We keep losing machine-tool orders because we buy in the feed-axis servo motor and wait months for it. I want our own: an AC servo motor, 1.8 kW at 1500 rpm, with a holding brake and a 17-bit encoder, about 10,000 a year. Rated torque is 11.5 N·m, peak 28.7, top speed 3000 rpm, from a three-phase 200 V amplifier. The brake runs on 24 V, must hold at least 40 N·m with the power off, and must still release when hot and 10% low on voltage. Some of these axes are vertical.

It has to drop into existing machines. That means a 180 mm square flange, four M12 on a 200 mm circle and a 114.3 mm pilot 3.2 mm high. The shaft is 35 mm and ends 79 mm from the face, with 76 mm usable up to a 45 mm shoulder, a 10 x 8 x 60 key and M12 in the end. Customers keep their cables, so the sockets are MS3102A24-10P for power and 20-29P for the encoder, both on top. Stay within 270 mm behind the face and 165 mm above the axis, and inside the flange's square on the other three sides. Keep it under 25 kg so one fitter can handle it. Belts put 1176 N across the shaft's end and 490 N along it, and the bearings should last 20,000 hours. It sits in coolant and chips at up to 40 °C, so no fan, and IP67 except where the shaft comes out, which the machine covers. A fitter must be able to change the encoder or brake with the motor still on the machine and without pulling a bearing.

Works cost should land near 400 dollars. We have presses, lathes, mills, grinders, a paint line and a winding shop. Foundries, die casters, moulders, extruders, forges, sheet-metal shops, powder-metal firms, board makers and the usual stockists are all within reach.

**Design reasoning**

**What the axis asks of the motor**

Three load cases size the structure. The first is 28.7 N·m of motor torque. The second is the belt: 1,176 N at the shaft's end with 490 N along it. The third is the brake, which must hold 40 N·m at its worst friction and therefore grips harder at its best.

The sealed case and the missing fan limit the continuous torque, because all heat must leave through the skin and the flange. The 25 kg limit rules out iron castings. Frame, flange and rear housing come to about 3.8 kg in aluminium, and in iron they would add some 6 kg to a motor of about 21 kg.

**Order along the shaft**

From the face rearward come front bearing, stator and rotor, brake, rear bearing and encoder. The alternative is to put the brake behind the rear bearing. That puts lining dust beside the encoder and shortens the bearing span.

With the brake inside, the bearings stand 167.5 mm apart and the rear one partly nests in the brake's bore. The motor ends 243 mm behind the face.

**Getting torque without a fan**

The air gap is about 95 mm across and 60 mm long. Rated torque asks 11.5 / (2 x 0.000425 m³) = 13.5 kPa of shear there, which is modest for a magnet motor.

Twelve teeth face eight poles. A one-piece lamination would have to be wound through narrow slots from the bore. I split each layer into an inner star and an outer yoke, so wound bobbins slide onto the teeth from outside and the bore stays closed. The price is thin bridges between the teeth, which leak some flux.

Each coil has 80 turns of 1.06 mm wire, four coils in parallel per phase. At 16.7 A that is 16.7 / 4 / 0.88 mm² = 4.7 A/mm². The twelve coils lose 12 x 4.2² x 0.4 Ω, about 85 W when hot. I estimate 0.73 N·m/A, so 42 A would give 30.7 N·m. That is only 7% over the peak, so saturation at 42 A has to be worked out before release. A ring-shaped board joins the coils, and resin fills the end turns.

The rotor carries 24 neodymium magnets on three like sintered rings, bonded and wrapped in glass tape. The gap over the tape is 1 mm. At 3000 rpm a 17 g magnet pulls outward with about 75 N, or 0.13 MPa on its bond. Cogging repeats every 15°, so the three rows are staggered by 5° each. Nine holes to eight poles let one pressing tool make all three rings, which serves the cost aim.

**A frame that must not let go when hot**

A die-cast frame needs draft, about 2 mm a side over 120 mm, and its alloy conducts heat less well. An extrusion in 6063-T6 has straight fins and a cheap die, and a casting would need the same boring and tapping, so cost and cooling agree.

Aluminium outgrows the steel stack by 0.0018 mm per kelvin on 160 mm. A usual 0.1 mm press fit is gone at about 75 °C. I use 0.25 mm, which leaves 0.1 mm at 100 °C. The frame goes on at 180 °C with 0.35 mm of clearance. At 100 °C the 5 mm wall still presses with about 2 MPa, which at a friction of 0.1 holds some 480 N·m against 28.7, so no pin or compound is needed.

Four M10 bolts at each end sit like a pinwheel. That keeps the corners free for the machine's M12 screws and everything inside the square.

**Bearings and shaft**

The 45 mm shoulder runs straight into a 6209 at the front. The belt loads it with 1,176 x (95 + 167.5) / 167.5 = 1,843 N. With 490 N of thrust the equivalent load is about 2.0 kN against a rating near 32 kN, some 45,000 hours at 1500 rpm.

The front bearing is the fixed one, held by a circlip on the shaft and a screwed retainer in the flange, so the output end stays put. The rear 6205 carries 667 N and floats against a wave spring. An O-ring in its seat stops the outer ring from creeping in hot aluminium. The C45 shaft sees 1,176 N x 76 mm, or 21 MPa, at the 35 mm shoulder before notch effects. A notch factor of 3 makes it 64 MPa, against about 200 MPa in fatigue.

**A brake that comes off over a bearing**

Springs apply the brake and the coil lifts it. Twelve springs give about 106 N each, 1,270 N in all, on two linings at 57 mm mean radius. At the lowest friction of 0.35 that is 2 x 1,270 x 0.057 x 0.35 = 51 N·m. At 0.45 it is 65 N·m, which loads the hub key's side to about 4,330 N / 30 mm² = 144 MPa. The C45 key and shaft yield above 300 MPa; the hub's sintered grade must too, and is still to be chosen.

The disc slides on a hexagon hub. A hub narrower than the 52 mm rear bearing would trap the disc in front of it. At 54 mm across flats, the whole brake passes over the bearing and leaves with the rear housing.

The coil draws 0.77 A. At 120 °C and 21.6 V it still gives about 575 ampere-turns. Neglecting the iron, that pulls about 1.4 kN across 0.5 mm, twice the new gap, against 1.2 kN of springs there.

**Counting 131,072 steps beside a hot motor**

One count is 0.00005 rad. If the code disc ran on the motor's own bearings, 0.01 mm of shaft wander at the 16.5 mm track would be about 13 counts. The encoder therefore has its own two small bearings, and a thin steel leaf keeps its body from turning while the shaft moves and grows. The disc has 2048 lines, each interpolated 64 times. A moulded PPS plate keeps heat and brake dust away.

A touch on the open encoder socket can put thousands of volts on data lines meant for -7 to 12 V. A surge protector on the encoder board clamps both lines to 0 V.

**Castings, pressings and bought parts**

- The front flange is gravity die cast in A356, with pilot and bearing seat turned in one chucking.
- Rear housing, retainer, connector base and encoder cover are die cast in A380 and machined only at their fits, seats and holes. At 10,000 a year their tools pay.
- Laminations, the brake's disc, plate and armature, the leaf and the access cover are blanked. Whatever sets the brake gap is then ground.
- Brake hub and spacers are sintered.
- Three flat gaskets are cut from nitrile sheet on cheap rule dies; the two under the receptacles are bought.
- Bearings, receptacles, magnets, the wave spring, linings, O-rings and the glass disc are bought.

**Wires and water**

Three 2.5 mm² leads rise from the potting through one opening in the frame into the connector base. The earth lead has its own screw on the frame. Two bare pads and toothed washers earth the base and its receptacle.

The brake leads meet in a plug under an access cover. A harness with a service loop lets the encoder cover come off before its plug is pulled.

O-rings seal both frame joints and the adapter, and gaskets squeezed by 15% seal the rest. The brake screws, which pass through the housing, have seal washers.

**Putting it together and taking it apart**

1. The potted stator drops into the hot frame.
2. The brake is tested on the bench, screwed into the rear housing and bolted on.
3. The balanced rotor, with flange and front bearing, is lowered in while 24 V holds the brake open. The hub's lead-in finds the disc.
4. The encoder is set to the magnets and clamped; then come the covers and connectors.

For service, the encoder comes off from behind. The brake follows with the rear housing, once its plug is undone and taken off the leads that run forward: the plug is 5 mm high, and those leads pass through a 3 mm gap between brake and housing. The rotor then rests in the stator bore, and the encoder must be set again. On a vertical axis nothing in the motor holds the slide once the brake is open or off, so a mechanical prop on the machine must carry the slide's full weight before work starts. The motor must not be released for a vertical axis until the machine has one. This need is missed so far: the load on the prop, where it stands and how it locks have to be worked out from the machine's drawings, and the model doesn't have it.

**Check against the brief**

- Torque, speed and 40 °C without a fan: to be tested. Torque constant and losses are estimates.
- Brake holding: 51 N·m calculated against 40, to be tested. Release at 21.6 V hot: to be tested.
- 17 bits: met as a count, 2048 x 64 = 131,072. How clean the interpolation is has to be tested.
- Flange, pilot, shaft and sockets: met, with a 180 mm square, four 13.5 mm holes for M12 on a 200 mm circle, a 114.3 x 3.2 mm pilot, a 35 mm shaft ending at 79 mm with 76 mm up to the 45 mm shoulder, a 10 x 8 x 60 key, M12 in the end, and MS3102A24-10P and 20-29P on top.
- Length: met, 243 mm of 270. Height above the axis: met, 145 mm of 165. Other sides: met, flush with the square at the bottom.
- Mass: about 20.6 kg by a piece-by-piece estimate, under 25. To be weighed.
- Bearing life: fatigue life met by calculation against 20,000 hours, about 45,000 hours at the front at 1500 rpm, half of that at a constant 3000 rpm, and more at the rear. The wave spring's preload still has to be added, which matters at 3000 rpm. The life of the sealed-in grease when hot is to be tested.
- IP67: to be tested. The shaft has no oil seal and relies on the machine's cover.
- Service on the machine: met for the encoder. For the brake, to be tested: no bearing is pulled, but the fitter must take the plug off its leads and refit it. On a vertical axis, missed for both until the machine has its prop, since setting the encoder also opens the brake.
- 400 dollars: not costed. Supplier prices and shop times have to be added up before release. The extruded frame, the shared rotor ring, the rule-die gaskets and the near-net castings serve it. Stars and yokes from separate strips waste steel and count against it.

Two other weak spots remain. The stator fit is far heavier than a normal press fit and depends on controlled heating, whose limits must be set before release, with the tolerances of bore and stack. The encoder's data lines have a surge protector, but a discharge test is still to be made.

design.py (build123d, millimetres) builds the pieces and their assembly, and ends with product, the parts list, where each made piece names the folder of its shop programs. Its other words: bodies: what moves as one, the first standing still; joins: how the copies of a body hold; joints: a tree, each at 0 in the pose drawn; after: joints that move first; stops: copies that meet at the end of a range; springs: their two ends; cables: drawn only; order: each copy with the way it comes from, and how far; show: about six seconds of the product at work; stands: false if it is held, hung or bolted down; mounted: what a wall, door or bench holds; part_of: the larger machine; in_place: wound, tied or threaded where it sits; carries: the load of its use; yearly: how many are made in a year; spec: the ratings, loads, sizes and flows of such a product; drives: what moves each axis; tools: tool points with their payload. Part 1 of 3:

FILE: design.py
"""AC servo motor, 180 mm flange, 1.8 kW at 1500 rpm, with 24 V holding brake and 17-bit encoder.

Round pieces are drawn along Z, which points from the mounting face to the rear; Y is up.
A size that ends in _AT is a distance behind the mounting face.
"""
from functools import cache
from math import cos, degrees, radians, sin, sqrt, tan

from build123d import *


# ---- Common
HALF = 90  # half the flange; also the height of the axis
LEAD_IN, SMALL_LEAD_IN = 0.5, 0.3
GASKET_SHEET, GASKET = 1, 0.85  # cut gaskets, free and fitted
MS_GASKET_SHEET, MS_GASKET = 0.8, 0.68  # MS52000 receptacle gaskets, free and fitted
SKIN = 0.5  # machining stock on die castings
DRAFT, CORE_DRAFT = 1, 1.6  # die castings, outside and inside
CORE_ROUND = 0.8  # inside corners of die castings
PITCH = {2: 0.4, 3: 0.5, 4: 0.7, 6: 1, 10: 1.5, 12: 1.75}
TAP_DRILL = {2: 1.6, 3: 2.5, 4: 3.3, 6: 5, 10: 8.5, 12: 10.2}
CLEAR = {2: 2.4, 3: 3.4, 4: 4.5, 6: 6.6, 10: 11}
DRILL_POINT = 140

# ---- Front flange: the 180 square servo face, with four M12 on a 200 circle and a 114.3 pilot
FLANGE_T, FLANGE_CORNER, FLANGE_DRAFT = 18, 30, 2
MOUNT_CIRCLE, MOUNT_HOLE = 200, 13.5
PILOT_D, PILOT_H = 114.3, 3.2
RELIEF_D, RELIEF_DEPTH = 152, 2
FLANGE_WEB_AT, FLANGE_HUB_D, FLANGE_HUB_AT, FLANGE_RIBS, FLANGE_RIB_T = 12, 106, 28.5, 8, 5
FLANGE_STOCK = 1.2
BOLT_R, BOLT_ANGLE, BOLT_WASHER = 91, 30, 2.5  # four M10 at each end of the frame, set like a pinwheel
BOLT_SINK_D, BOLT_SINK = 17, 13
FRONT_DOWEL, REAR_DOWEL = (40, 83), (49.5, 80)
DOWEL_D, DOWEL_L, DOWEL_OUT, DOWEL_SEAT, DOWEL_REAM, DOWEL_HOLE = 4, 10, 3.5, 8.5, 3.98, 4.2

# ---- Front bearing 6209 and its retainer
FRONT_BEARING, FRONT_BEARING_AT, FRONT_SHOULDER_D = (45, 85, 19), 6.5, 77
RETAINER_D, RETAINER_T, RETAINER_LIP, RETAINER_WEB = 107, 7, 2, 3.5
RETAINER_BORE, RETAINER_ROOM, RETAINER_SCREW_R, RETAINER_SINK = 46, 77, 47.5, (7.6, 4.2)
RETAINER_POCKET, RETAINER_RIB_T = (9, 60), 3  # width and angle of the four pockets, and the rib across each
RETAINER_AT = FRONT_BEARING_AT - RETAINER_LIP - RETAINER_T
RETAINER_SEAT_AT = FRONT_BEARING_AT - RETAINER_LIP + 0.3  # the gap makes the lip, not the rim, take the screws' pull

# ---- Frame
FRAME_AT, FRAME_L, TUBE_R = 20, 120, 85
STRIP_X, GROOVE_X, BLOCK_X, BOSS_FROM, SIDE_X = 28, 32.5, 54, 37, 88.5
FIN_PITCH, FIN_T, SHELF_T, FIN_ROWS = 7.5, 2.4, 3, range(-6, 5)
RIB_PITCH, RIB_DEPTH = 1.7, 0.5
TOP_RIBS, SHELF_RIBS, BOSS_RIBS = 9, 12, 9
STATOR_D, STATOR_STOP_D = 160, 158
SPIGOT_D, SPIGOT_L, SPIGOT_BORE, SPIGOT_PLAY = 162, 5.5, 154, 0.1
SEAL_CORD, SEAL_ROOT_D, SEAL_W, SEAL_FROM = 1.5, 159.7, 2, 1.5
OPENING_W, OPENING_AT, SLOT_W, SLOT_END_AT, OPENING_CORNER = 26, (100, 125), 14, 132, 6
EARTH_X, EARTH_AT, EARTH_ANGLE, EARTH_LUG, EARTH_WASHER = -13, 95.5, 335, (10, 0.8), (4.3, 8, 0.5)
LABEL, LABEL_T, LABEL_AT = (21, 35), 0.2, 50

# ---- Stator
STACK_AT, STACK_L, SHEET = 42, 60, 0.5
TEETH, BORE_D, BRIDGE, TOOTH_W = 12, 96, 1.2, 14
SHOE_R, YOKE_R, TOOTH_END_R, BRIDGE_ANGLE = 51, 68, 70, 13
SHRINK = 0.25  # the frame gains 0.0018 a kelvin on the stack: it takes the stator at 180 C, and is still 0.1 tight at 100 C
TOOTH_FIT, TOOTH_PLAY = 0.03, 0.02  # the yoke is shrunk on the teeth's ends, this much tight across; play beside a tooth
STACK_KEYWAY, STACK_KEYWAYS, STACK_KEYWAY_ANGLE = (4, 2), 4, 30  # they line the sheets up for bonding, and clock the stator in the tool that lowers it
BOBBIN_WALL, BOBBIN_DRAFT = 1, 0.7
BOBBIN_PLAY = (0.3, 0.8, 0.25)  # across the tooth, along the stack, and out to the yoke
CHEEK_IN, CHEEK_OUT = (26.6, 76), (35, 82)  # width and length of the bobbin's two cheeks
COIL_BUILD, WIRE_D, COIL_ENDS = (4.9, 8.9), 1.06, ((-3.5, 57), (3.5, 63))
LINK_BOARD_AT, LINK_BOARD_R, BOARD_T, COIL_PAD_HOLE, LEAD_PAD_HOLE = 114, (50.5, 71), 1.6, 1.3, 2.4
POTTING_AT, POTTING_R = (30, 118), (49, 73)
PHASE_ANGLE, PHASE_R, PHASE_X, PHASE_D, LEAD_BEND = 195, (67, 60.5, 54), (-8, 0, 8), 3.2, 11

# ---- Rotor
SHAFT_OUT, SHAFT_D, SHOULDER_AT = 79, 35, -3
KEY, KEYWAY_DEPTH, KEY_ANGLE = (10, 8, 60), 5, -4  # DIN 6885 B
KEY_FIT = 0.03  # P9 keyways
END_THREAD = (12, 25)
COLLAR_D, CORE_SEAT_D, WAIST_D, HUB_SEAT_D, NECK_D, STUB_D = 54, 48, 40, 30, 14, 8
STUB_AT, SHAFT_END_AT, STUB_THREAD = 200, 214, (4, 11)
SEAT_FIT, CORE_FIT, SLIP = 0.01, 0.05, 0.03
CORE_D, CORE_HOLE, CORE_HOLE_R, CORE_RIB, PUTTY_L = 84, 6, 34, (4.9, 0.8), 6  # a rib lies between each two magnets
POLES, MAGNET_ROWS, SKEW = 8, 3, 5
MAGNET_T, MAGNET_EDGE, MAGNET_SPAN, MAGNET_CREST, BOND, WRAP_T = 4.5, 1.6, 38, 14, 0.03, 0.45
CIRCLIPS = {45: (42.5, 1.75, 52), 30: (28.6, 1.5, 37), 12: (11.5, 1, 15)}  # DIN 471: groove, thickness, outside

# ---- Rear housing
HOUSING_AT = FRAME_AT + FRAME_L
LIP_T, CUP_R, CUP_L, BACK_R, BACK_Z, BACK_T = 4, 83, 34, 72, 48, 5
LUG_L, LUG_X, RIGHT_BLOCK_X, RIGHT_BLOCK_L = 41, 27.5, 45, 49
RIGHT_BLOCK_Y = (66, 74)  # its underside
REAR_FIN_R, REAR_FIN_X, REAR_FIN_END, REAR_FIN_T = 91, 87.5, (78.5, 51), 3.4
BOX_W, BOX_L, BOX_Y, BOX_SCREW, BOX_MID = (48, 44), 43, 90.5, 32, 22
WINDOW, WINDOW_NOTCH, GASKET_NOTCH = (38, 34), 6, 8
BACK_RIB_X, BACK_RIB_T = (-11.5, -4.5, 2.5, 9.5, 16.5), 2.8
BRAKE_SCREW_R, BRAKE_SCREW_ANGLE, BRAKE_SCREW_COUNT = 63, 36, 5
BRAKE_SEAT_D, COVER_POST_D, ADAPTER_POST = 141, 8.8, (11, 7.5)
SEAL_WASHER, SPOT_FACE = (6.7, 11, 1), (12, 0.7)  # under the brake screws
FACE_Z, RING_R, HUB_D, HUB_Z, HUB_HOLE = 55, (37, 42), 62, 36, 40
REAR_BEARING, REAR_BEARING_AT, WAVE_ROOM, WAVE_T = (25, 52, 15), 176, 1.5, 0.5  # 6205
REAR_SEAT_PLAY = 0.02  # H7: the bearing still floats in a cold housing
CREEP_CORD, CREEP_GROOVE, CREEP_Z = 2, (2.7, 1.65), 44.5  # an O-ring in the seat keeps the outer ring from creeping when hot
ACCESS_T, ACCESS_CORNER = 2, 3

# ---- Brake
BRAKE_D, BRAKE_L, BRAKE_BEVEL, BRAKE_GAP = 148, 33, (4.5, 9), 0.25
BRAKE_AT = HOUSING_AT + BACK_Z - BACK_T - BRAKE_L
COIL_POCKET, COIL_POCKET_DEPTH, BRAKE_COIL_L = (43, 59), 25, 24.5
BRAKE_R, BRAKE_ANGLE, BRAKE_PLACES, SPACER_COUNT = 66.5, 102, 15, 3  # the places without a spacer take a spring
LEAD_NOTCH, BRAKE_LEAD_Z, BRAKE_DOWEL_ANGLE = (8.6, 23), 21.5, 276  # the coil's leads drop into a notch in the top of the outer pole
ARMATURE_T, PLATE_T, DISC_T, LINING_T = 6.8, 5.8, 2.8, 1  # all that sets the gap is ground, from strip 0.2 thicker
PLATE_BORE, PLATE_SINK = 90, 13.5
DISC_D, LINING_BORE, SPACER_D, SPACER_BORE, SPACER_NOTCH = 122, 106, 10, 6.2, 10.6  # the spacers keep a loose disc within 0.5 of the axis
SPACER_L = BRAKE_GAP + ARMATURE_T + DISC_T + 2 * LINING_T
SPRING_D, SPRING_WIRE, SPRING_POCKET, SPRING_FREE, SPRING_COILS = 9, 1.6, (9.5, 18), 23.1, 7.5
BRAKE_HUB_AT, BRAKE_HUB_L, BRAKE_HUB_AF, BRAKE_HUB_CORNER, DISC_PLAY = 126, 20, 54, 8, 0.25  # a hexagon wider than the rear bearing, so that the whole brake passes over that
BRAKE_HUB_LEAD = (2, 30)  # length and angle of the lead-in that picks the disc up
HUB_KEY, HUB_KEYWAY_DEPTH = (8, 7, 18), 4  # DIN 6885 A
ARMATURE_AT = BRAKE_AT - BRAKE_GAP - ARMATURE_T
DISC_AT = ARMATURE_AT - LINING_T - DISC_T
PLATE_AT = BRAKE_AT - SPACER_L - PLATE_T

# ---- Encoder adapter and cover
ADAPTER_AT, ADAPTER_T = HOUSING_AT + FACE_Z, 4
ADAPTER_SCREW_R, ADAPTER_BORE, ADAPTER_PILOT, LEAF_POST = 31, 16, 2, (7, 3.5)
ADAPTER_SEAL, ADAPTER_GROOVE = (77, 2), (2.7, 1.5)
PEG, PEG_Y = (4, 4), 41  # it stands in the cover's neck, so that the cover seats one way round only
COVER_AT = ADAPTER_AT + ADAPTER_T + GASKET
COVER_L, COVER_FLANGE, COVER_HALF, COVER_FLAT, COVER_WALL = 43, 8, 39, 20, 2.5
COVER_FLANGE_X, COVER_FLANGE_Y, COVER_SCREW, COVER_EAR = 47.5, 24, (26, 44), 5.5
COVER_FIN_L, COVER_FIN_T, COVER_FIN_X, COVER_FIN_PITCH = 40, 3, 46.5, 6.5
COVER_TOP_FINS = ((24, 39), (31, 35), (38, 30))  # x and height
COVER_SIDE_ROWS, COVER_LOW_ROWS = range(-3, 4), range(-2, 3)
PAD_Y, PAD_T, PAD_L, PAD_STOCK = 66, 5.5, 42, 1.5
PAD_LEDGE, SIGNAL_HOLE = (11.7, 57.3), (26, 11)

# ---- Encoder
LEAF_AT, LEAF_T, LEAF, LEAF_BORE, LEAF_SCREW_Y = ADAPTER_AT + ADAPTER_T + LEAF_POST[1], 0.3, (70, 43), 17, 17.5
LEAF_CORNER, LEAF_ARM, LEAF_TRIM = 4, 1, 1  # its slots let the encoder be trimmed by 1.8 degrees each way
LEAF_END_WINDOW, LEAF_SIDE_WINDOW = (26, 16, 4.5), (12, 17, 4)  # where each begins, half its length, and half the width of its screw's pad
LEAF_PAD, LEAF_ROUND = 3.5, 0.7
ENCODER_AT = LEAF_AT + LEAF_T
ENCODER_D, ENCODER_TUBE_D, ENCODER_DECK, ENCODER_L, ENCODER_POST_R, ENCODER_POST_D = 53, 27, (10.2, 14.2), 19.2, 23, 6
SMALL_BEARING, SMALL_BEARING_Z, SMALL_SHOULDER_D = (12, 21, 5), (1.2, 9.2), 19  # 6801
ENCODER_HUB_AT, DISC_SEAT_AT, ENCODER_HUB_END_AT, DISC_SEAT_D = 201.5, 219.5, 221.5, 22
CODE_DISC, TRACK_R, LAMP, LAMP_ANGLE = (38, 1), 16.5, (4.7, 5.5), 180
LAMP_PITCH, LAMP_PAD_X, LAMP_PAD_HOLE = 2.54, -23.5, 1
LAMP_HOLE, BUSH, BUSH_FLANGE = 4.8, (3.6, 4.7, 4), (6, 0.5)  # the lamp and the bush of its leads take the same hole
ENCODER_BOARD_D, ENCODER_BOARD_BORE, POST_ANGLES, POST_HOLE = 52, 10, (0, 120, 240), 2.2
SOCKET, SOCKET_Y, SOCKET_PITCH = (8, 4.2, 3.4), 17, 1.25
PROTECTOR, PROTECTOR_XY = (2.9, 1.3, 1), (-10, 10)  # SOT-23, from both data lines to 0 V

# ---- Receptacles (MIL-DTL-5015) and the connector base
POWER = dict(flange=44.5, t=2.8, holes=34.9, hole=3.7, shell=38.1, mouth=33.4, high=20.6, barrel=31.8, back=11, pin=3.6)  # MS3102A24-10P
SIGNAL = dict(flange=38.1, t=2.2, holes=29.4, hole=3.1, shell=31.8, mouth=27, high=19, barrel=25.4, back=10, pin=1.6)  # MS3102A20-29P
POWER_AT, SIGNAL_AT, POWER_PIN_R, SIGNAL_PIN_R, INSERT_TOP, CUP = 104, 221, 9.4, (8.4, 4), 3, 5
SHELL_KEY_ANGLE, PIN_COLLAR = 180, (7, 1.5)
INSERT_RIB, INSERT_RIB_Z = (0.6, 2), -4  # height and width of the ribs that hold the insert in its shell and each contact in the insert
BASE_H = 30
BASE_WALL, BASE_TOP, BASE_BOSS, BOSS_CORE = 2.5, 3, 8, (6.2, 24)
FOOT_L, FOOT_H, FOOT_SCREW = 33.5, 6, (16, 26.5)
FOOT_PAD_D = 6.4  # two bare pads reach through the gasket to bare spots on the frame, and earth the base
BOND_WASHER = (3.2, 6, 0.4)  # their teeth bite into the foot and into the receptacle's flange
HOOD_W, HOOD_L, HOOD_H = 22, 32, 14
BASE_Y = HALF + GASKET
POWER_Y, SIGNAL_Y = BASE_Y + BASE_H + MS_GASKET, PAD_Y + MS_GASKET
BRAKE_PLUG, BRAKE_PLUG_Y, BRAKE_PLUG_AT, BRAKE_WIRE_D = (8, 5, 6), 77.5, 153, 1.5


def polar(r, angle):
    return (r * cos(radians(angle)), r * sin(radians(angle)))


def square(pitch, y=0):
    return [(i * pitch / 2, y + j * pitch / 2) for i, j in ((1, 1), (-1, 1), (-1, -1), (1, -1))]


SIDES = ((0, SIDE_X), (180, SIDE_X), (270, HALF))  # the finned sides, right, left and bottom, and how far they reach
BOLTS = [polar(BOLT_R, BOLT_ANGLE + 90 * k) for k in range(4)]
MOUNTS = [polar(MOUNT_CIRCLE / 2, 45 + 90 * k) for k in range(4)]
RETAINER_SCREWS = [polar(RETAINER_SCREW_R, 45 + 90 * k) for k in range(4)]
BRAKE_ANGLES = [BRAKE_ANGLE + 360 / BRAKE_PLACES * k for k in range(BRAKE_PLACES)]
SPACER_ANGLES = BRAKE_ANGLES[::BRAKE_PLACES // SPACER_COUNT]
SPACERS = [polar(BRAKE_R, a) for a in SPACER_ANGLES]
SPRINGS = [polar(BRAKE_R, a) for a in BRAKE_ANGLES if a not in SPACER_ANGLES]
BRAKE_SCREWS = [polar(BRAKE_SCREW_R, BRAKE_SCREW_ANGLE + 360 / BRAKE_SCREW_COUNT * k) for k in range(BRAKE_SCREW_COUNT)]
BRAKE_DOWEL = polar(BRAKE_SCREW_R, BRAKE_DOWEL_ANGLE)
COVER_SCREWS = [(i * COVER_SCREW[0], j * COVER_SCREW[1]) for i, j in square(2)]
LEAF_SCREWS = [(ADAPTER_SCREW_R, 0), (-ADAPTER_SCREW_R, 0)]
ADAPTER_SCREWS = [(0, ADAPTER_SCREW_R), (0, -ADAPTER_SCREW_R)]
BODY_SCREWS = [(0, LEAF_SCREW_Y), (0, -LEAF_SCREW_Y)]
POSTS = [polar(ENCODER_POST_R, a) for a in POST_ANGLES]
LAMP_XY, BUSH_XY = polar(TRACK_R, LAMP_ANGLE), polar(ENCODER_POST_R, LAMP_ANGLE)
LAMP_PADS = [(LAMP_PAD_X, i * LAMP_PITCH / 2) for i in (1, -1)]
FOOT_SCREWS = [(i * FOOT_SCREW[0], -FOOT_SCREW[1]) for i in (1, -1)]
# Inserts 24-10 and 20-29 of MIL-STD-1651: on the mating face of the pins, the letters run clockwise from the shell's key
POWER_PIN = dict(zip("ABCDEFG", [*(polar(POWER_PIN_R, SHELL_KEY_ANGLE - 30 - 60 * k) for k in range(6)), (0, 0)]))
SIGNAL_PIN = dict(zip("ABCDEFGHJKLMNPRST", [*(polar(SIGNAL_PIN_R[0], SHELL_KEY_ANGLE - 30 - 30 * k) for k in range(12)),
                                            *(polar(SIGNAL_PIN_R[1], SHELL_KEY_ANGLE - 72 * k) for k in range(5))]))
POWER_PINS, SIGNAL_PINS = list(POWER_PIN.values()), list(SIGNAL_PIN.values())
PHASE_PADS = [polar(r, PHASE_ANGLE) for r in PHASE_R]
TOOTH_ANGLES = [360 / TEETH * k for k in range(TEETH)]
LAYERS = round(STACK_L / SHEET)
MAGNET_L = STACK_L / MAGNET_ROWS

# Tapped holes: thread and its depth
BOLT_TAP, RETAINER_TAP, BASE_TAP, EARTH_TAP, SPACER_TAP = (10, 20), (4, 11), (3, 7), (4, 7.8), (6, 11)
BOX_TAP, ADAPTER_TAP, COVER_TAP, BRAKE_TAP, POST_TAP, BODY_TAP, SIGNAL_TAP = (3, 7), (3, 7.2), (4, 8.4), (6, 8.5), (2, 5.2), (3, 6), (3, 6)


# ---------------------------------------------------------------- sketches and cutters that pieces share
def half_section(points):
    """A closed (radius, z) outline, to be revolved about Z."""
    with BuildSketch(Plane.XZ) as section:
        Polygon(*points, align=None)
    return section.sketch


def outline(points, z=0):
    """A polygon of (x, y) or (x, y, corner radius) points at height z."""
    with BuildSketch(Plane.XY.offset(z)) as shape:
        Polygon(*[p[:2] for p in points], align=None)
        for radius in sorted({p[2] for p in points if len(p) == 3}):
            corners = [p for p in points if p[2:] == (radius,)]
            fillet(shape.vertices().filter_by(lambda v: any(abs(v.X - p[0]) + abs(v.Y - p[1]) < 1e-4 for p in corners)), radius)
    face = shape.sketch.face()
    return face if face.normal_at().Z > 0 else -face


def drafted(points, z, height, angle=DRAFT, rounded=0):
    """A prism that stands on z and whose sides lean in; its upper edge may be rounded."""
    with BuildPart() as prism:
        extrude(outline(points, z), amount=height)
        draft(prism.faces().sort_by(Axis.Z)[1:-1], Plane.XY.offset(z), angle)
        if rounded:
            fillet(prism.edges().group_by(Axis.Z)[-1], rounded)
    return prism.part


def oblong(x0, x1, y0, y1, radius):
    return [(x1, y0, radius), (x1, y1, radius), (x0, y1, radius), (x0, y0, radius)]


def turned(points, angle):
    c, s = polar(1, angle)
    return [(p[0] * c - p[1] * s, p[0] * s + p[1] * c, *p[2:]) for p in points]


def mirrored(right):
    """The whole outline from its right half, which runs upward."""
    return [*right, *((-p[0], *p[1:]) for p in reversed(right))]


def drill_depth(d, depth):
    return depth + 1.6 * PITCH[d]


@cache
def drilled_hole(d, depth):
    """A blind hole with the drill's point, from z = 0 downward."""
    with BuildPart() as hole:
        revolve(half_section([(0, 0), (d / 2, 0), (d / 2, -depth), (0, -depth - d / 2 / tan(radians(DRILL_POINT / 2)))]), Axis.Z)
    return hole.part


@cache
def tapped_hole(d, depth):
    with BuildPart() as hole:
        add(drilled_hole(TAP_DRILL[d], drill_depth(d, depth)))
        Cylinder(d / 2, depth, align=(Align.CENTER, Align.CENTER, Align.MAX))
    return hole.part


def from_rear(points, z):
    return Locations(*[Pos(x, y, z) for x, y in points])


def from_front(points, z):
    return Locations(*[Pos(x, y, z) * Rot(180, 0, 0) for x, y in points])


def from_top(points, y):
    """Places on a face that looks up; the points are (x, z)."""
    return Locations(*[Pos(x, y, z) * Rot(-90, 0, 0) for x, z in points])


def ring(bore, outside, length):
    with BuildPart() as part:
        with BuildSketch():
            Circle(outside / 2)
            Circle(bore / 2, mode=Mode.SUBTRACT)
        extrude(amount=length)
    return part.part


def lean(length, angle=DRAFT):
    return length * tan(radians(angle))


UP = (Align.CENTER, Align.CENTER, Align.MIN)


def frame_envelope(z, height, angle):
    """A drafted pad of the cross that the frame's ribs fill, with the tube in its corners."""
    with BuildPart() as pad:
        add(drafted(oblong(-BLOCK_X, BLOCK_X, -HALF, HALF, 1.5), z, height, angle))
        add(drafted(oblong(-SIDE_X, SIDE_X, -BLOCK_X, BLOCK_X, 1.5), z, height, angle))
        with Locations((0, 0, z)):
            Cone(TUBE_R, TUBE_R - lean(height, angle), height, align=UP)
    return pad.part


def spigot_profile(z, way):
    """Outside of a spigot that starts at z, from its root to its tip, with the O-ring groove and a lead-in."""
    r, root = (SPIGOT_D - SPIGOT_PLAY) / 2, SEAL_ROOT_D / 2
    steps = [(r, 0), (r, SEAL_FROM), (root, SEAL_FROM), (root, SEAL_FROM + SEAL_W), (r, SEAL_FROM + SEAL_W), (r, SPIGOT_L - LEAD_IN), (r - LEAD_IN, SPIGOT_L)]
    return [(x, z + way * along) for x, along in steps]


# ---------------------------------------------------------------- frame
def fluting(count):
    """A row of round flutes along +x, in a face at y = 0 that looks up; round ribs stand between them."""
    quarter, mid = RIB_PITCH / 4, -RIB_DEPTH / 2 - 0.05
    with BuildSketch() as flutes:
        with BuildLine():
            for k in range(2 * count - 1):
                x = 2 * k * quarter
                ThreePointArc((x, mid), (x + quarter, mid + (RIB_DEPTH if k % 2 else -RIB_DEPTH) / 2), (x + 2 * quarter, mid))
            Polyline((x + 2 * quarter, mid), (x + 3 * quarter, -mid), (-quarter, -mid), (0, mid))
        make_face()
    return flutes.sketch


def finned_side(reach):
    """The right side: fins between a bolt boss above and a shelf below."""
    corner = (Align.MIN, Align.MIN)
    with BuildSketch() as side:
        with Locations(*[(reach - 15, k * FIN_PITCH) for k in FIN_ROWS]):
            SlotOverall(30, FIN_T)
        with Locations((BLOCK_X, BOSS_FROM)):
            RectangleRounded(reach - BLOCK_X, BLOCK_X - BOSS_FROM, LEAD_IN, align=corner)
        with Locations((BLOCK_X, -BLOCK_X)):
            RectangleRounded(reach - BLOCK_X, SHELF_T, LEAD_IN, align=corner)
        with Locations((reach - (SHELF_RIBS + 0.3) * RIB_PITCH, BLOCK_X), Location((reach - 0.8 * RIB_PITCH, -BLOCK_X), 180)):
            add(fluting(SHELF_RIBS), mode=Mode.SUBTRACT)
        with Locations(Location((reach, BLOCK_X - 0.75 * RIB_PITCH), -90)):
            add(fluting(BOSS_RIBS), mode=Mode.SUBTRACT)
    return side.sketch


@cache
def frame_section():
    with BuildSketch() as section:
        with Locations(((GROOVE_X + BLOCK_X) / 2, HALF - 15)):
            RectangleRounded(BLOCK_X - GROOVE_X, 30, LEAD_IN)
        with Locations((GROOVE_X + 0.75 * RIB_PITCH, HALF)):
            add(fluting(TOP_RIBS), mode=Mode.SUBTRACT)
        mirror(about=Plane.YZ)
        with Locations((0, HALF - 10)):
            RectangleRounded(2 * STRIP_X, 20, LEAD_IN)
        Circle(TUBE_R)
        for angle, reach in SIDES:
            add(finned_side(reach), rotation=angle)
    return section.sketch


def frame_bore():
    """From the rear end to the front end: spigot recess, stator seat, stop, spigot recess."""
    recess, deep, stop = SPIGOT_D / 2, SPIGOT_L + 1, STACK_AT - FRAME_AT
    return [(recess + LEAD_IN, FRAME_L), (recess, FRAME_L - 2 * LEAD_IN), (recess, FRAME_L - deep), (STATOR_D / 2 + LEAD_IN, FRAME_L - deep),
            (STATOR_D / 2, FRAME_L - deep - 2 * LEAD_IN), (STATOR_D / 2, stop), (STATOR_STOP_D / 2, stop), (STATOR_STOP_D / 2, deep),
            (recess, deep), (recess, 2 * LEAD_IN), (recess + LEAD_IN, 0)]


BASE_SCREWS = [(x, POWER_AT - FRAME_AT - y) for x, y in (*square(POWER["holes"]), *FOOT_SCREWS)]
EARTH_SCREW = [(EARTH_X, EARTH_AT - FRAME_AT)]


def make_frame():
    front, rear = (at - FRAME_AT for at in OPENING_AT)
    with BuildPart() as frame:
        extrude(frame_section(), amount=FRAME_L)
        revolve(half_section([(0, FRAME_L), *frame_bore(), (0, 0)]), Axis.Z, mode=Mode.SUBTRACT)
        with from_front(BOLTS, 0):
            add(tapped_hole(*BOLT_TAP), mode=Mode.SUBTRACT)
        with from_rear(BOLTS, FRAME_L):
            add(tapped_hole(*BOLT_TAP), mode=Mode.SUBTRACT)
        with from_front([FRONT_DOWEL], 0):
            add(drilled_hole(DOWEL_REAM, DOWEL_SEAT), mode=Mode.SUBTRACT)
        with from_rear([REAR_DOWEL], FRAME_L):
            add(drilled_hole(DOWEL_REAM, DOWEL_SEAT), mode=Mode.SUBTRACT)
        with BuildSketch(Plane.XZ.offset(-HALF)):  # way for the leads
            with Locations((0, (front + rear) / 2)):
                RectangleRounded(OPENING_W, rear - front, OPENING_CORNER)
            with Locations((0, SLOT_END_AT - FRAME_AT)):
                RectangleRounded(SLOT_W, 20, OPENING_CORNER, align=(Align.CENTER, Align.MAX))
        extrude(amount=20, mode=Mode.SUBTRACT)
        strip = frame.faces().filter_by(Axis.Y).group_by(Axis.Y)[-1].sort_by(SortBy.AREA)[-1]
        chamfer(strip.inner_wires()[0].edges(), LEAD_IN)
        with from_top(BASE_SCREWS, HALF):
            add(tapped_hole(*BASE_TAP), mode=Mode.SUBTRACT)
        with from_top(EARTH_SCREW, HALF):
            add(tapped_hole(*EARTH_TAP), mode=Mode.SUBTRACT)
    return frame.part


def make_nameplate():
    with BuildPart() as plate:
        with BuildSketch():
            RectangleRounded(*LABEL, 1)
        extrude(amount=LABEL_T)
    return plate.part


# ---------------------------------------------------------------- front flange and retainer
@cache
def flange_casting():
    s, d = FLANGE_STOCK, FLANGE_DRAFT
    spigot_end, hub, well = FRAME_AT + SPIGOT_L + s, FLANGE_HUB_D / 2, SPIGOT_BORE / 2 - 1
    pilot, seat, bore, shoulder = PILOT_D / 2 + s, RETAINER_D / 2 - s, FRONT_BEARING[1] / 2 - s, FRONT_SHOULDER_D / 2 - s
    stop = FRONT_BEARING_AT + FRONT_BEARING[2] - s
    with BuildPart() as casting:
        with BuildSketch(Plane.XY.offset(FLANGE_T)):
            RectangleRounded(2 * HALF, 2 * HALF, FLANGE_CORNER)
        extrude(amount=-FLANGE_T - s, taper=d)
        add(frame_envelope(FLANGE_T, FRAME_AT - FLANGE_T + s, d))
        revolve(half_section([(0, FRAME_AT), (SPIGOT_D / 2 + s + 0.3, FRAME_AT), (SPIGOT_D / 2 + s, spigot_end), (0, spigot_end)]), Axis.Z)
        revolve(half_section([(0, FRAME_AT), (hub, FRAME_AT), (hub - 1, FLANGE_HUB_AT + s), (0, FLANGE_HUB_AT + s)]), Axis.Z)
        revolve(half_section([(0, 0), (pilot + 0.3, 0), (pilot, -PILOT_H - s), (0, -PILOT_H - s)]), Axis.Z)
        with BuildSketch(Plane.XZ) as relief:  # the painted ring on the face
            Polygon((pilot + 0.3, -s - 1), (RELIEF_D / 2 + 0.3, -s - 1), (RELIEF_D / 2, RELIEF_DEPTH), (pilot + 0.6, RELIEF_DEPTH), align=None)
            fillet(relief.vertices().group_by(Axis.Y)[-1], 1.5)
        revolve(axis=Axis.Z, mode=Mode.SUBTRACT)
        with BuildPart(mode=Mode.SUBTRACT):  # pockets between the ribs
            with BuildSketch(Plane.XZ) as pocket:
                Polygon((hub + 1, FLANGE_WEB_AT), (well - 1, FLANGE_WEB_AT), (well + 0.5, FLANGE_HUB_AT + 3), (hub - 1.5, FLANGE_HUB_AT + 3), align=None)
                fillet(pocket.vertices().group_by(Axis.Y)[0], 3)
            revolve(axis=Axis.Z)
            with BuildSketch(Plane.XY.offset(FLANGE_WEB_AT - 1)):
                with PolarLocations((hub + well) / 2, FLANGE_RIBS):
                    Rectangle(well - hub + 10, FLANGE_RIB_T + 1)
            extrude(amount=FRAME_AT - FLANGE_WEB_AT + 1, taper=3, mode=Mode.SUBTRACT)
        revolve(half_section([(0, -PILOT_H - s), (seat, -PILOT_H - s), (seat - 0.5, RETAINER_SEAT_AT - s), (bore, RETAINER_SEAT_AT - s), (bore - 1, stop),
                              (shoulder, stop), (shoulder - 0.3, FLANGE_HUB_AT + s), (0, FLANGE_HUB_AT + s)]), Axis.Z, mode=Mode.SUBTRACT)
    return casting.part


def flange_bore():
    """From the pilot's face inward: the retainer's recess, the bearing seat and its shoulder."""
    seat, bore, stop = RETAINER_D / 2 + 0.5, FRONT_BEARING[1] / 2, FRONT_BEARING_AT + FRONT_BEARING[2]
    return [(seat + LEAD_IN, -PILOT_H), (seat, -PILOT_H + LEAD_IN), (seat, RETAINER_SEAT_AT), (bore + LEAD_IN, RETAINER_SEAT_AT), (bore, RETAINER_SEAT_AT + 2 * LEAD_IN),
            (bore, stop), (FRONT_SHOULDER_D / 2, stop), (FRONT_SHOULDER_D / 2, FLANGE_HUB_AT)]


def flange_pilot():
    return [(PILOT_D / 2 - LEAD_IN, -PILOT_H), (PILOT_D / 2, -PILOT_H + LEAD_IN), (PILOT_D / 2, 0)]


def make_front_flange():
    far, spigot_end = 1.5 * HALF, FRAME_AT + SPIGOT_L
    with BuildPart() as flange:
        add(flange_casting())
        revolve(half_section([(0, -10), (far, -10), (far, 0), *reversed(flange_pilot()), *flange_bore(), (SPIGOT_BORE / 2 - 10, FLANGE_HUB_AT),
                              (SPIGOT_BORE / 2 - 10, spigot_end), *reversed(spigot_profile(FRAME_AT, 1)), (far, FRAME_AT), (far, 40), (0, 40)]), Axis.Z, mode=Mode.SUBTRACT)
        with from_front(MOUNTS, 0):
            Hole(MOUNT_HOLE / 2)
        with from_front(BOLTS, 0):
            CounterBoreHole(CLEAR[10] / 2, BOLT_SINK_D / 2, BOLT_SINK)
        with from_front(RETAINER_SCREWS, RETAINER_SEAT_AT):
            add(tapped_hole(*RETAINER_TAP), mode=Mode.SUBTRACT)
        with from_rear([FRONT_DOWEL], FRAME_AT):
            add(drilled_hole(DOWEL_HOLE, DOWEL_OUT + 1), mode=Mode.SUBTRACT)
    return flange.part


@cache
def retainer_casting():
    """. z = 0 is the outer face."""
    r, lip, room, top = RETAINER_D / 2, FRONT_BEARING[1] / 2 + SKIN, RETAINER_ROOM / 2, RETAINER_T + SKIN
    end, bore = RETAINER_T + RETAINER_LIP + SKIN, RETAINER_BORE / 2 - SKIN
    with BuildPart() as casting:
        revolve(half_section([(bore - 0.3, 0), (r - 0.3, 0), (r, top), (lip + 0.1, top), (lip, end), (room, end), (room - 0.5, RETAINER_WEB + 1.5),
                              (room - 2, RETAINER_WEB), (bore, RETAINER_WEB)]), Axis.Z)
        with from_rear(RETAINER_SCREWS, 0):
            Cone(RETAINER_SINK[0] / 2 + 0.35, RETAINER_SINK[0] / 2, RETAINER_SINK[1], align=UP, mode=Mode.SUBTRACT)
        with BuildPart(mode=Mode.SUBTRACT) as pockets:
            with BuildSketch() as shape:
                with BuildLine(mode=Mode.PRIVATE):
                    path = CenterArc((0, 0), RETAINER_SCREW_R - 2, -RETAINER_POCKET[1] / 2, RETAINER_POCKET[1])
                with PolarLocations(0, len(RETAINER_SCREWS)):
                    SlotArc(path, RETAINER_POCKET[0])
                with PolarLocations(RETAINER_SCREW_R, len(RETAINER_SCREWS)):
                    Rectangle(2 * RETAINER_POCKET[0], RETAINER_RIB_T, mode=Mode.SUBTRACT)
                fillet(shape.vertices().filter_by(lambda v: min(abs(v.X), abs(v.Y)) < RETAINER_RIB_T), 2)
            extrude(amount=RETAINER_WEB, taper=6)
            fillet(pockets.edges().group_by(Axis.Z)[-1], CORE_ROUND)
    return casting.part


def retainer_face():
    """The turned side, from the lip's tip outward; the lip is a pilot in the bearing seat."""
    lip, end = FRONT_BEARING[1] / 2 - 0.05, RETAINER_T + RETAINER_LIP
    return [(lip - LEAD_IN, end), (lip, end - LEAD_IN), (lip, RETAINER_T)]


def make_bearing_retainer():
    end = RETAINER_T + RETAINER_LIP
    with BuildPart() as retainer:
        add(retainer_casting())
        revolve(half_section([(0, -1), (RETAINER_BORE / 2, -1), (RETAINER_BORE / 2, end), *retainer_face(), (RETAINER_D, RETAINER_T), (RETAINER_D, 20), (0, 20)]), Axis.Z, mode=Mode.SUBTRACT)
        with from_rear(RETAINER_SCREWS, 0):
            Hole(CLEAR[4] / 2)
    return retainer.part


# ---------------------------------------------------------------- rear housing (z = 0 on the frame's rear end)
FLOOR_Z = BACK_Z - BACK_T
BOX_SCREWS = square(BOX_SCREW, BOX_MID)
CORE_POCKETS = (([(42, 72.5, 1.5), (42, 86, 1.5), (31.5, 86, 1.5), (31.5, 77.5, 1.5)], 45), ([(-30, 77, 2), (-30, 87, 2), (-38.5, 87, 2), (-38.5, 72.5, 2)], 38),
                (oblong(19, 28, 81, 87.5, 2), 2.5), (oblong(-27, -19, 81, 87.5, 2), 2.5))  # outline and depth
LUG_CORE = [(78, 41.5), (78, 49.5), (73, 51.3, 2), (64.5, 51.3, 1.5), (72.5, 39.7, 1.5)]


def housing_room():
    """The cored inside, from the spigot's tip to the axis."""
    r, hub, seat, floor = SPIGOT_BORE / 2, HUB_D / 2 + SKIN, REAR_BEARING[1] / 2 - SKIN, REAR_BEARING_AT + REAR_BEARING[2] + WAVE_ROOM - HOUSING_AT
    return [(r + 0.5, -SPIGOT_L - SKIN), (r - 0.5, CUP_L - 2), (BRAKE_SEAT_D / 2 + SKIN, FLOOR_Z - SKIN), (hub + 0.4, FLOOR_Z - SKIN), (hub, HUB_Z - SKIN), (seat, HUB_Z - SKIN),
            (seat - 0.8, floor - SKIN), (HUB_HOLE / 2 - SKIN, floor - SKIN), (HUB_HOLE / 2 - SKIN - 0.3, FACE_Z + SKIN)]


def window_outline(n=WINDOW_NOTCH):
    """A cross that leaves a boss n wide in each corner."""
    x, z = WINDOW[0] / 2, WINDOW[1] / 2
    return mirrored([(x - n, -z, 2), (x - n, n - z - 1, 2.5), (x, n - z - 1, 2), (x, z - n + 1, 2), (x - n, z - n + 1, 2.5), (x - n, z, 2)])


@cache
def housing_window():
    """The way from the brake into the terminal box."""
    with BuildPart() as window:
        with Locations(Pos(0, BOX_Y, BOX_MID) * Rot(90, 0, 0)):
            add(drafted(window_outline(), 0, 20, 2.5))
    return window.part


@cache
def housing_cores():
    """Pockets in the two top blocks and in the lugs, and the bolt holes as they are cast."""
    with BuildPart() as cores:
        add([drafted(points, -SKIN, deep, CORE_DRAFT) for points, deep in CORE_POCKETS])
        with from_rear(BOLTS, -SKIN):
            Cone(CLEAR[10] / 2 - 0.4, CLEAR[10] / 2 - 0.4 - lean(LUG_L, CORE_DRAFT), LUG_L + SKIN, align=UP)
        with BuildSketch(Plane.XY.offset(-SKIN)):
            with PolarLocations(0, 4):
                add(outline(LUG_CORE))
        extrude(amount=LUG_L - BACK_T, taper=CORE_DRAFT)
    return cores.solids()


def housing_fin(y):
    """One fin of the right side; the tips lie in a plane near the middle and on a circle beyond, and run out on the cup's cone."""
    tip, end, foot = min(sqrt(REAR_FIN_R**2 - y * y), REAR_FIN_X), sqrt(REAR_FIN_END[0] ** 2 - y * y), sqrt((BACK_R - 1.2) ** 2 - y * y)
    with BuildPart() as fin:
        add(drafted(oblong(foot - 0.8, tip, y - REAR_FIN_T / 2, y + REAR_FIN_T / 2, 1.2), LIP_T - 1, REAR_FIN_END[1] - LIP_T + 1))
        extrude(half_section([(end, REAR_FIN_END[1]), (2 * tip - end, 2 * CUP_L - REAR_FIN_END[1] - 1), (2 * tip - end, FACE_Z), (end, FACE_Z)]), amount=HALF, both=True, mode=Mode.SUBTRACT)
    return fin.part


@cache
def housing_casting():
    top, rim = FACE_Z + SKIN, CUP_R - lean(CUP_L)
    fins = [housing_fin(k * FIN_PITCH) for k in FIN_ROWS]
    with BuildPart() as casting:
        add(frame_envelope(-SKIN, LIP_T + SKIN, DRAFT))
        with BuildSketch(Plane.XZ) as cup:
            Polygon((0, -SPIGOT_L - SKIN), (SPIGOT_D / 2 + SKIN - 0.2, -SPIGOT_L - SKIN), (SPIGOT_D / 2 + SKIN, -SKIN), (SPIGOT_D / 2 + SKIN, 1), (CUP_R, 1), (rim, CUP_L), (BACK_R, BACK_Z),
                    (RING_R[1] + 0.3, BACK_Z), (RING_R[1], top), (RING_R[0], top), (RING_R[0] - 0.5, BACK_Z), (HUB_D / 2 + 0.5, BACK_Z), (HUB_D / 2, top), (0, top), align=None)
            fillet(cup.vertices().filter_by(lambda v: abs(v.Y - BACK_Z) < 0.01), 1.5)
        revolve(axis=Axis.Z)
        with Locations(*[Rot(0, 0, angle) for angle, reach in SIDES]):
            add(fins)
        add([drafted(turned(oblong(BLOCK_X + 1, reach, BOSS_FROM, BLOCK_X, 1.5), angle), -SKIN, LUG_L + SKIN) for angle, reach in SIDES])
        add(drafted(oblong(-BLOCK_X, -LUG_X, BLOCK_X + 1, HALF, 1.5), -SKIN, LUG_L + SKIN))
        add(drafted([(RIGHT_BLOCK_X, RIGHT_BLOCK_Y[0], 1.5), (RIGHT_BLOCK_X, HALF, 1.5), (LUG_X, HALF, 1.5), (LUG_X, RIGHT_BLOCK_Y[1], 1.5)], -SKIN, RIGHT_BLOCK_L + SKIN))
        with BuildSketch(Plane.XZ.offset(-BOX_Y)) as box:  # terminal box
            Polygon(*mirrored([(BOX_W[0] / 2, -SKIN), (BOX_W[1] / 2, BOX_L)]), align=None)
            fillet(box.vertices().group_by(Axis.Y)[-1], ACCESS_CORNER)
        extrude(amount=20)
        with BuildPart():  # ribs behind the box; they back the adapter under the cover's gasket
            with Locations(*[(x, 0, 0) for x in BACK_RIB_X]):
                add(drafted(oblong(-BACK_RIB_T / 2, BACK_RIB_T / 2, RING_R[0] - 0.5, HALF, 1), CUP_L, top - CUP_L))
            Cylinder(RING_R[0] + 2, 2 * HALF, mode=Mode.SUBTRACT)
            with BuildSketch(Plane.YZ):
                Polygon((HALF - 3, CUP_L - 1), (HALF - 4, BOX_L), (HALF - 13, top + 1), (HALF + 1, top + 1), (HALF + 1, CUP_L - 1), align=None)
            extrude(amount=HALF, both=True, mode=Mode.SUBTRACT)
        with BuildSketch(Plane.XY.offset(BACK_Z - 1)):  # posts for the cover's and the adapter's screws
            for x, y in COVER_SCREWS:
                SlotCenterPoint((0.9 * x, 0.9 * y), (x, y), COVER_POST_D)
            with Locations((BACK_RIB_X[-1] + BACK_RIB_T, RING_R[1] + 1)):  # web between the last rib and its post
                RectangleRounded(2 * BACK_RIB_T, 4, 1)
            with PolarLocations(ADAPTER_SCREW_R + 2.5, 4):
                RectangleRounded(*ADAPTER_POST, 2)
        extrude(amount=top - BACK_Z + 1, taper=2)
        revolve(half_section([(0, -SPIGOT_L - SKIN), *housing_room(), (0, top)]), Axis.Z, mode=Mode.SUBTRACT)
        add([*housing_cores(), housing_window()], mode=Mode.SUBTRACT)
    return casting.part


def housing_seat():
    """From the hub's end inward: the seat of the floating bearing, the floor under its spring, the adapter's pilot hole."""
    seat, floor = (REAR_BEARING[1] + REAR_SEAT_PLAY) / 2, REAR_BEARING_AT + REAR_BEARING[2] + WAVE_ROOM - HOUSING_AT
    return [(seat + LEAD_IN, HUB_Z), (seat, HUB_Z + 2 * LEAD_IN), (seat, floor), (HUB_HOLE / 2, floor), (HUB_HOLE / 2, FACE_Z)]


def housing_hub():
    """The brake's pilot."""
    r = (HUB_D - 2 * SLIP) / 2
    return [(r - LEAD_IN, HUB_Z), (r, HUB_Z + LEAD_IN), (r, FLOOR_Z)]


def make_rear_housing():
    far = 1.5 * HALF
    with BuildPart() as housing:
        add(housing_casting())
        revolve(half_section([(0, -10), (far, -10), (far, 0), *spigot_profile(0, -1), (BRAKE_SEAT_D / 2, -SPIGOT_L), (BRAKE_SEAT_D / 2, FLOOR_Z), *reversed(housing_hub()),
                              *housing_seat(), (far, FACE_Z), (far, 70), (0, 70)]), Axis.Z, mode=Mode.SUBTRACT)
        with Locations((0, 0, CREEP_Z)):
            Cylinder(REAR_BEARING[1] / 2 + CREEP_GROOVE[1], CREEP_GROOVE[0], mode=Mode.SUBTRACT)
        with from_rear(BOLTS, LUG_L):
            Hole(CLEAR[10] / 2)
        with from_rear(BRAKE_SCREWS, BACK_Z):
            CounterBoreHole(CLEAR[6] / 2, SPOT_FACE[0] / 2, SPOT_FACE[1], BACK_T + 1)
        with from_rear([BRAKE_DOWEL], FLOOR_Z):
            add(drilled_hole(DOWEL_HOLE, DOWEL_OUT - 0.5), rotation=(180, 0, 0), mode=Mode.SUBTRACT)
        with from_rear([REAR_DOWEL], 0):
            Hole(DOWEL_HOLE / 2, LIP_T + 1)
        with from_rear(COVER_SCREWS, FACE_Z):
            add(tapped_hole(*COVER_TAP), mode=Mode.SUBTRACT)
        with from_rear(LEAF_SCREWS + ADAPTER_SCREWS, FACE_Z):
            add(tapped_hole(*ADAPTER_TAP), mode=Mode.SUBTRACT)
        with from_top(BOX_SCREWS, BOX_Y):
            add(tapped_hole(*BOX_TAP), mode=Mode.SUBTRACT)
    return housing.part


def access_outline():
    """About the middle of its four screws; y points to the front."""
    return mirrored([(BOX_W[1] / 2, BOX_MID - BOX_L, ACCESS_CORNER), (BOX_W[0] / 2, BOX_MID - 0.5, ACCESS_CORNER)])


def make_access_cover():
    with BuildPart() as cover:
        extrude(outline(access_outline()), amount=ACCESS_T)
        with Locations(*square(BOX_SCREW)):
            Hole(CLEAR[3] / 2)
    return cover.part


def make_access_gasket():
    with BuildPart() as gasket:
        extrude(outline(access_outline()), amount=GASKET_SHEET)
        extrude(outline(window_outline(GASKET_NOTCH)), amount=GASKET_SHEET, mode=Mode.SUBTRACT)
        with Locations(*square(BOX_SCREW)):
            Hole(CLEAR[3] / 2)
    return gasket.part


# ---------------------------------------------------------------- connector base (z = 0 on its gasket, y to the front)
BASE_HALF = POWER["flange"] / 2 + 0.5 + lean(BASE_H)
PAD_HOLE = FOOT_PAD_D + 0.6


def base_footprint():
    return oblong(-BASE_HALF, BASE_HALF, -FOOT_L, BASE_HALF, 4)


def base_room():
    """The cored inside, clear of the four corner bosses."""
    wall, boss = BASE_HALF - BASE_WALL, POWER["holes"] / 2 - BASE_BOSS / 2 - 0.8
    return mirrored([(boss, -wall, 2), (boss, -boss, 3), (wall, -boss, 2), (wall, boss, 2), (boss, boss, 3), (boss, wall, 2)])


@cache
def base_cores():
    with BuildPart() as cores:
        add(drafted(base_room(), 0, BASE_H - BASE_TOP, 2, CORE_ROUND))
        add(drafted(oblong(BASE_WALL - HOOD_W / 2, HOOD_W / 2 - BASE_WALL, BASE_WALL - HOOD_L, 0, 2), 0, HOOD_H - BASE_WALL, 3, CORE_ROUND))
        Cone(POWER["barrel"] / 2 + 1.4, POWER["barrel"] / 2 + 0.3, BASE_H, align=UP)
        with Locations(*square(POWER["holes"])):
            Cone(BOSS_CORE[0] / 2, BOSS_CORE[0] / 2 - lean(BOSS_CORE[1], 2), BOSS_CORE[1], align=UP)
    return cores.solids()


@cache
def base_casting():
    with BuildPart() as casting:
        extrude(outline(oblong(-BASE_HALF, BASE_HALF, -BASE_HALF, BASE_HALF, 4)), amount=BASE_H, taper=DRAFT)
        extrude(outline(base_footprint()), amount=FOOT_H, taper=DRAFT)
        with BuildPart() as hood:
            extrude(outline(oblong(-HOOD_W / 2 - 0.3, HOOD_W / 2 + 0.3, -HOOD_L, 0, 2)), amount=HOOD_H, taper=2)
            fillet(hood.edges().group_by(Axis.Z)[-1], 1.2)
        with from_front(FOOT_SCREWS, 0):
            Cone(FOOT_PAD_D / 2, FOOT_PAD_D / 2 - 0.1, GASKET, align=UP)
        add(base_cores(), mode=Mode.SUBTRACT)
    return casting.part


def make_connector_base():
    with BuildPart() as base:
        add(base_casting())
        with Locations(*square(POWER["holes"]), *FOOT_SCREWS):
            Hole(CLEAR[3] / 2)
    return base.part


def base_gasket_window():
    wall, boss, hood = BASE_HALF - 3.2, POWER["holes"] / 2 - BASE_BOSS / 2 - 0.8, HOOD_W / 2 - BASE_WALL
    return mirrored([(hood, BASE_WALL - HOOD_L, 2), (hood, -wall, 1), (boss, -wall, 2), (boss, -boss, 3), (wall, -boss, 2), (wall, boss, 2), (boss, boss, 3), (boss, wall, 2)])


def make_base_gasket():
    with BuildPart() as gasket:
        extrude(outline(base_footprint()), amount=GASKET_SHEET)
        extrude(outline(base_gasket_window()), amount=GASKET_SHEET, mode=Mode.SUBTRACT)
        with Locations(*square(POWER["holes"])):
            Hole(CLEAR[3] / 2)
        with Locations(*FOOT_SCREWS):
            Hole(PAD_HOLE / 2)
    return gasket.part


# ---------------------------------------------------------------- encoder adapter and cover
def cover_outline(top=PAD_Y):
    x, y, e = *COVER_SCREW, COVER_EAR
    return mirrored([(x + e, -y - e, 5), (x + e, e - y - 1.5, 3), (COVER_FLANGE_X, -COVER_FLANGE_Y, 3), (COVER_FLANGE_X, COVER_FLANGE_Y, 3),
                     (x + e, y - e + 1.5, 3), (x + e, y + e, 5), (COVER_FLAT + 0.6, y + e, 2), (COVER_FLAT + 0.6, top, 2)])


def octagon(half, flat, radius):
    return mirrored([(flat, -half, radius), (half, -flat, radius), (half, flat, radius), (flat, half, radius)])


def cover_room(wall=COVER_WALL):
    half, flat, neck = COVER_HALF - wall, COVER_FLAT - 0.4 * wall, COVER_FLAT + 0.5 - wall
    return mirrored([(flat, -half, 4), (half, -flat, 4), (half, flat, 4), (neck, half + flat - neck, 3), (neck, PAD_Y - PAD_T + 0.5, 2)])

@cache
def cover_core():
    """Two ledges under the pad keep the receptacle's screw holes blind."""
    right = cover_room()[:5]
    (neck, top, corner), (x, y) = right[-1], PAD_LEDGE
    return drafted(mirrored([*right[:-1], (neck, y, corner), (x, y, 1), (x, top, corner)]), 0, PAD_L - COVER_WALL, CORE_DRAFT, CORE_ROUND)


@cache
def cover_casting():
    t, back = COVER_FIN_T / 2, COVER_HALF - 5
    with BuildPart() as casting:
        add(drafted(cover_outline(PAD_Y + PAD_STOCK), 0, COVER_FLANGE, CORE_DRAFT))
        with BuildPart() as shell:
            extrude(outline(octagon(COVER_HALF, COVER_FLAT, 6)), amount=COVER_L, taper=DRAFT)
            fillet(shell.edges().group_by(Axis.Z)[-1], 2)
        extrude(outline(oblong(-COVER_FLAT - 0.3, COVER_FLAT + 0.3, back - 5, PAD_Y + 1.2, 2)), amount=PAD_L, taper=DRAFT)
        fins = [oblong(back, COVER_FIN_X, k * COVER_FIN_PITCH - t, k * COVER_FIN_PITCH + t, 1.2) for k in COVER_SIDE_ROWS]
        corner = [oblong(i * x - t, i * x + t, max(high - 16, COVER_FLAT - 1), high, 1.2) for x, high in COVER_TOP_FINS for i in (1, -1)]
        corner += [oblong(*sorted((i * x, i * (x - t - 3))), max(high - 16, COVER_FLAT - 1), COVER_HALF + COVER_FLAT - x + t + 2, 0.8) for x, high in COVER_TOP_FINS for i in (1, -1)]  # their roots
        below = [oblong(k * COVER_FIN_PITCH - t, k * COVER_FIN_PITCH + t, -COVER_FIN_X, -back, 1.2) for k in COVER_LOW_ROWS]
        add([drafted(points, COVER_FLANGE - 1, COVER_FIN_L - COVER_FLANGE + 1) for points in (*fins, *corner, *(turned(p, 180) for p in fins + corner), *below)])
        add(cover_core(), mode=Mode.SUBTRACT)
    return casting.part


SIGNAL_Z = SIGNAL_AT - COVER_AT
SIGNAL_SCREWS = square(SIGNAL["holes"], SIGNAL_Z)


def make_encoder_cover():
    with BuildPart() as cover:
        add(cover_casting())
        split(bisect_by=Plane.XZ.offset(-PAD_Y), keep=Keep.TOP)
        with from_top([(0, SIGNAL_Z)], PAD_Y):
            Hole(SIGNAL_HOLE[0] / 2, SIGNAL_HOLE[1])
        with from_top(SIGNAL_SCREWS, PAD_Y):
            add(tapped_hole(*SIGNAL_TAP), mode=Mode.SUBTRACT)
        with from_rear(COVER_SCREWS, 0):
            Hole(CLEAR[4] / 2)
    return cover.part


def cover_gasket_outline():
    """A band over the housing's ring, narrow enough for four M4 to squeeze."""
    x, y, e, band = *COVER_SCREW, COVER_EAR - 0.5, COVER_HALF + 2
    return mirrored([(x - e, -band, 2), (x - e, -y - e, 4), (x + e, -y - e, 4), (x + e, -x - e, 3), (band, e - x, 4), (band, x - e, 4),
                     (x + e, x + e, 3), (x + e, y + e, 4), (COVER_FLAT + 0.6, y + e, 2), (COVER_FLAT + 0.6, PAD_Y, 2)])


def cover_gasket_window():
    return cover_room(COVER_WALL + 0.7)


def make_cover_gasket():
    with BuildPart() as gasket:
        extrude(outline(cover_gasket_outline()), amount=GASKET_SHEET)
        extrude(outline(cover_gasket_window()), amount=GASKET_SHEET, mode=Mode.SUBTRACT)
        with Locations(*COVER_SCREWS):
            Hole(CLEAR[4] / 2)
    return gasket.part


def make_encoder_adapter():
    seal, pilot = sum(ADAPTER_SEAL) / 2, HUB_HOLE / 2 - 0.1
    with BuildPart() as adapter:
        add(drafted(cover_outline(), 0, ADAPTER_T))
        with from_rear(LEAF_SCREWS, ADAPTER_T):
            Cone(LEAF_POST[0] / 2 + 0.15, LEAF_POST[0] / 2, LEAF_POST[1], align=UP)
        with from_rear([(0, PEG_Y)], ADAPTER_T):
            Cone(PEG[0] / 2, PEG[0] / 2 - 0.3, PEG[1], align=UP)
        revolve(half_section([(pilot - 2, 0), (pilot, 0), (pilot, LEAD_IN - ADAPTER_PILOT), (pilot - LEAD_IN, -ADAPTER_PILOT), (pilot - 1.8, -ADAPTER_PILOT)]), Axis.Z)
        add(ring(2 * seal - ADAPTER_GROOVE[0], 2 * seal + ADAPTER_GROOVE[0], ADAPTER_GROOVE[1]), mode=Mode.SUBTRACT)
        Cone(ADAPTER_BORE / 2 + 0.1, ADAPTER_BORE / 2, ADAPTER_T, align=UP, mode=Mode.SUBTRACT)
        with Locations(*LEAF_SCREWS, *ADAPTER_SCREWS):
            Hole(CLEAR[3] / 2)
        with Locations(*COVER_SCREWS):
            Hole(CLEAR[4] / 2)
    return adapter.part


# ---------------------------------------------------------------- stator
def star_outline():
    """Twelve teeth on a thin ring; the bridges between them saturate."""
    w, right = TOOTH_W / 2, polar(BORE_D / 2 + BRIDGE, BRIDGE_ANGLE)
    tooth = [(right[0], -right[1]), (SHOE_R, -w - 1.5), (SHOE_R, -w), (TOOTH_END_R, -w, 0.5), (TOOTH_END_R, w, 0.5), (SHOE_R, w), (SHOE_R, w + 1.5), right]
    return [p for a in TOOTH_ANGLES for p in turned(tooth, a)]


def yoke_window():
    """A twelve-sided window with a notch for each tooth."""
    w, floor = TOOTH_W / 2 + TOOTH_PLAY, TOOTH_END_R - TOOTH_FIT / 2
    side = [(YOKE_R, -w), (floor, -w, 0.3), (floor, w, 0.3), (YOKE_R, w), (YOKE_R, YOKE_R * tan(radians(180 / TEETH)))]
    return [p for a in TOOTH_ANGLES for p in turned(side, a)]


KEYWAY_FLOOR = STATOR_D / 2 - STACK_KEYWAY[1]
YOKE_KEYWAYS = [turned(oblong(KEYWAY_FLOOR, STATOR_D / 2 + 1.5, -STACK_KEYWAY[0] / 2, STACK_KEYWAY[0] / 2, 0.3), STACK_KEYWAY_ANGLE + 360 / STACK_KEYWAYS * k) for k in range(STACK_KEYWAYS)]


def make_star_lamination():
    with BuildPart() as star:
        extrude(outline(star_outline()), amount=SHEET)
        Hole(BORE_D / 2)
    return star.part


def make_yoke_lamination():
    with BuildPart() as yoke:
        Cylinder((STATOR_D + SHRINK) / 2, SHEET, align=UP)
        for points in (yoke_window(), *YOKE_KEYWAYS):
            extrude(outline(points), amount=SHEET, mode=Mode.SUBTRACT)
    return yoke.part


BOBBIN_H = YOKE_R - SHOE_R - BOBBIN_PLAY[2]  # bobbin and coil: z runs out along the tooth, y along the stack
TOOTH_ROOM = (TOOTH_W + BOBBIN_PLAY[0], STACK_L + BOBBIN_PLAY[1])
BARREL = [size + 2 * BOBBIN_WALL + 0.2 for size in TOOTH_ROOM]


def barrel_outline():
    w, l = BARREL[0] / 2, BARREL[1] / 2
    return [(w, -l, 1.2), (w, l, 1.2), (0, l + 0.2), (-w, l, 1.2), (-w, -l, 1.2), (0, -l - 0.2)]


@cache
def winding_room():
    """What lies between the cheeks, which taper toward their edges."""
    far, thick, thin = 25, BOBBIN_WALL + 0.1, BOBBIN_WALL + 0.1 - lean(25, BOBBIN_DRAFT)
    with BuildPart() as room:
        with BuildSketch(Plane.XZ):
            Polygon((-far, thin), (0, thick), (far, thin), (far, BOBBIN_H - thin), (0, BOBBIN_H - thick), (-far, BOBBIN_H - thin), align=None)
        extrude(amount=50, both=True)
        extrude(outline(barrel_outline()), amount=BOBBIN_H, mode=Mode.SUBTRACT)
    return room.part


@cache
def tooth_room():
    w, l = (size / 2 + lean(BOBBIN_H, BOBBIN_DRAFT) for size in TOOTH_ROOM)
    with BuildPart() as room:
        extrude(outline([(w, -l), (w, l), (-w, l), (-w, -l)]), amount=BOBBIN_H, taper=BOBBIN_DRAFT)
    return room.part
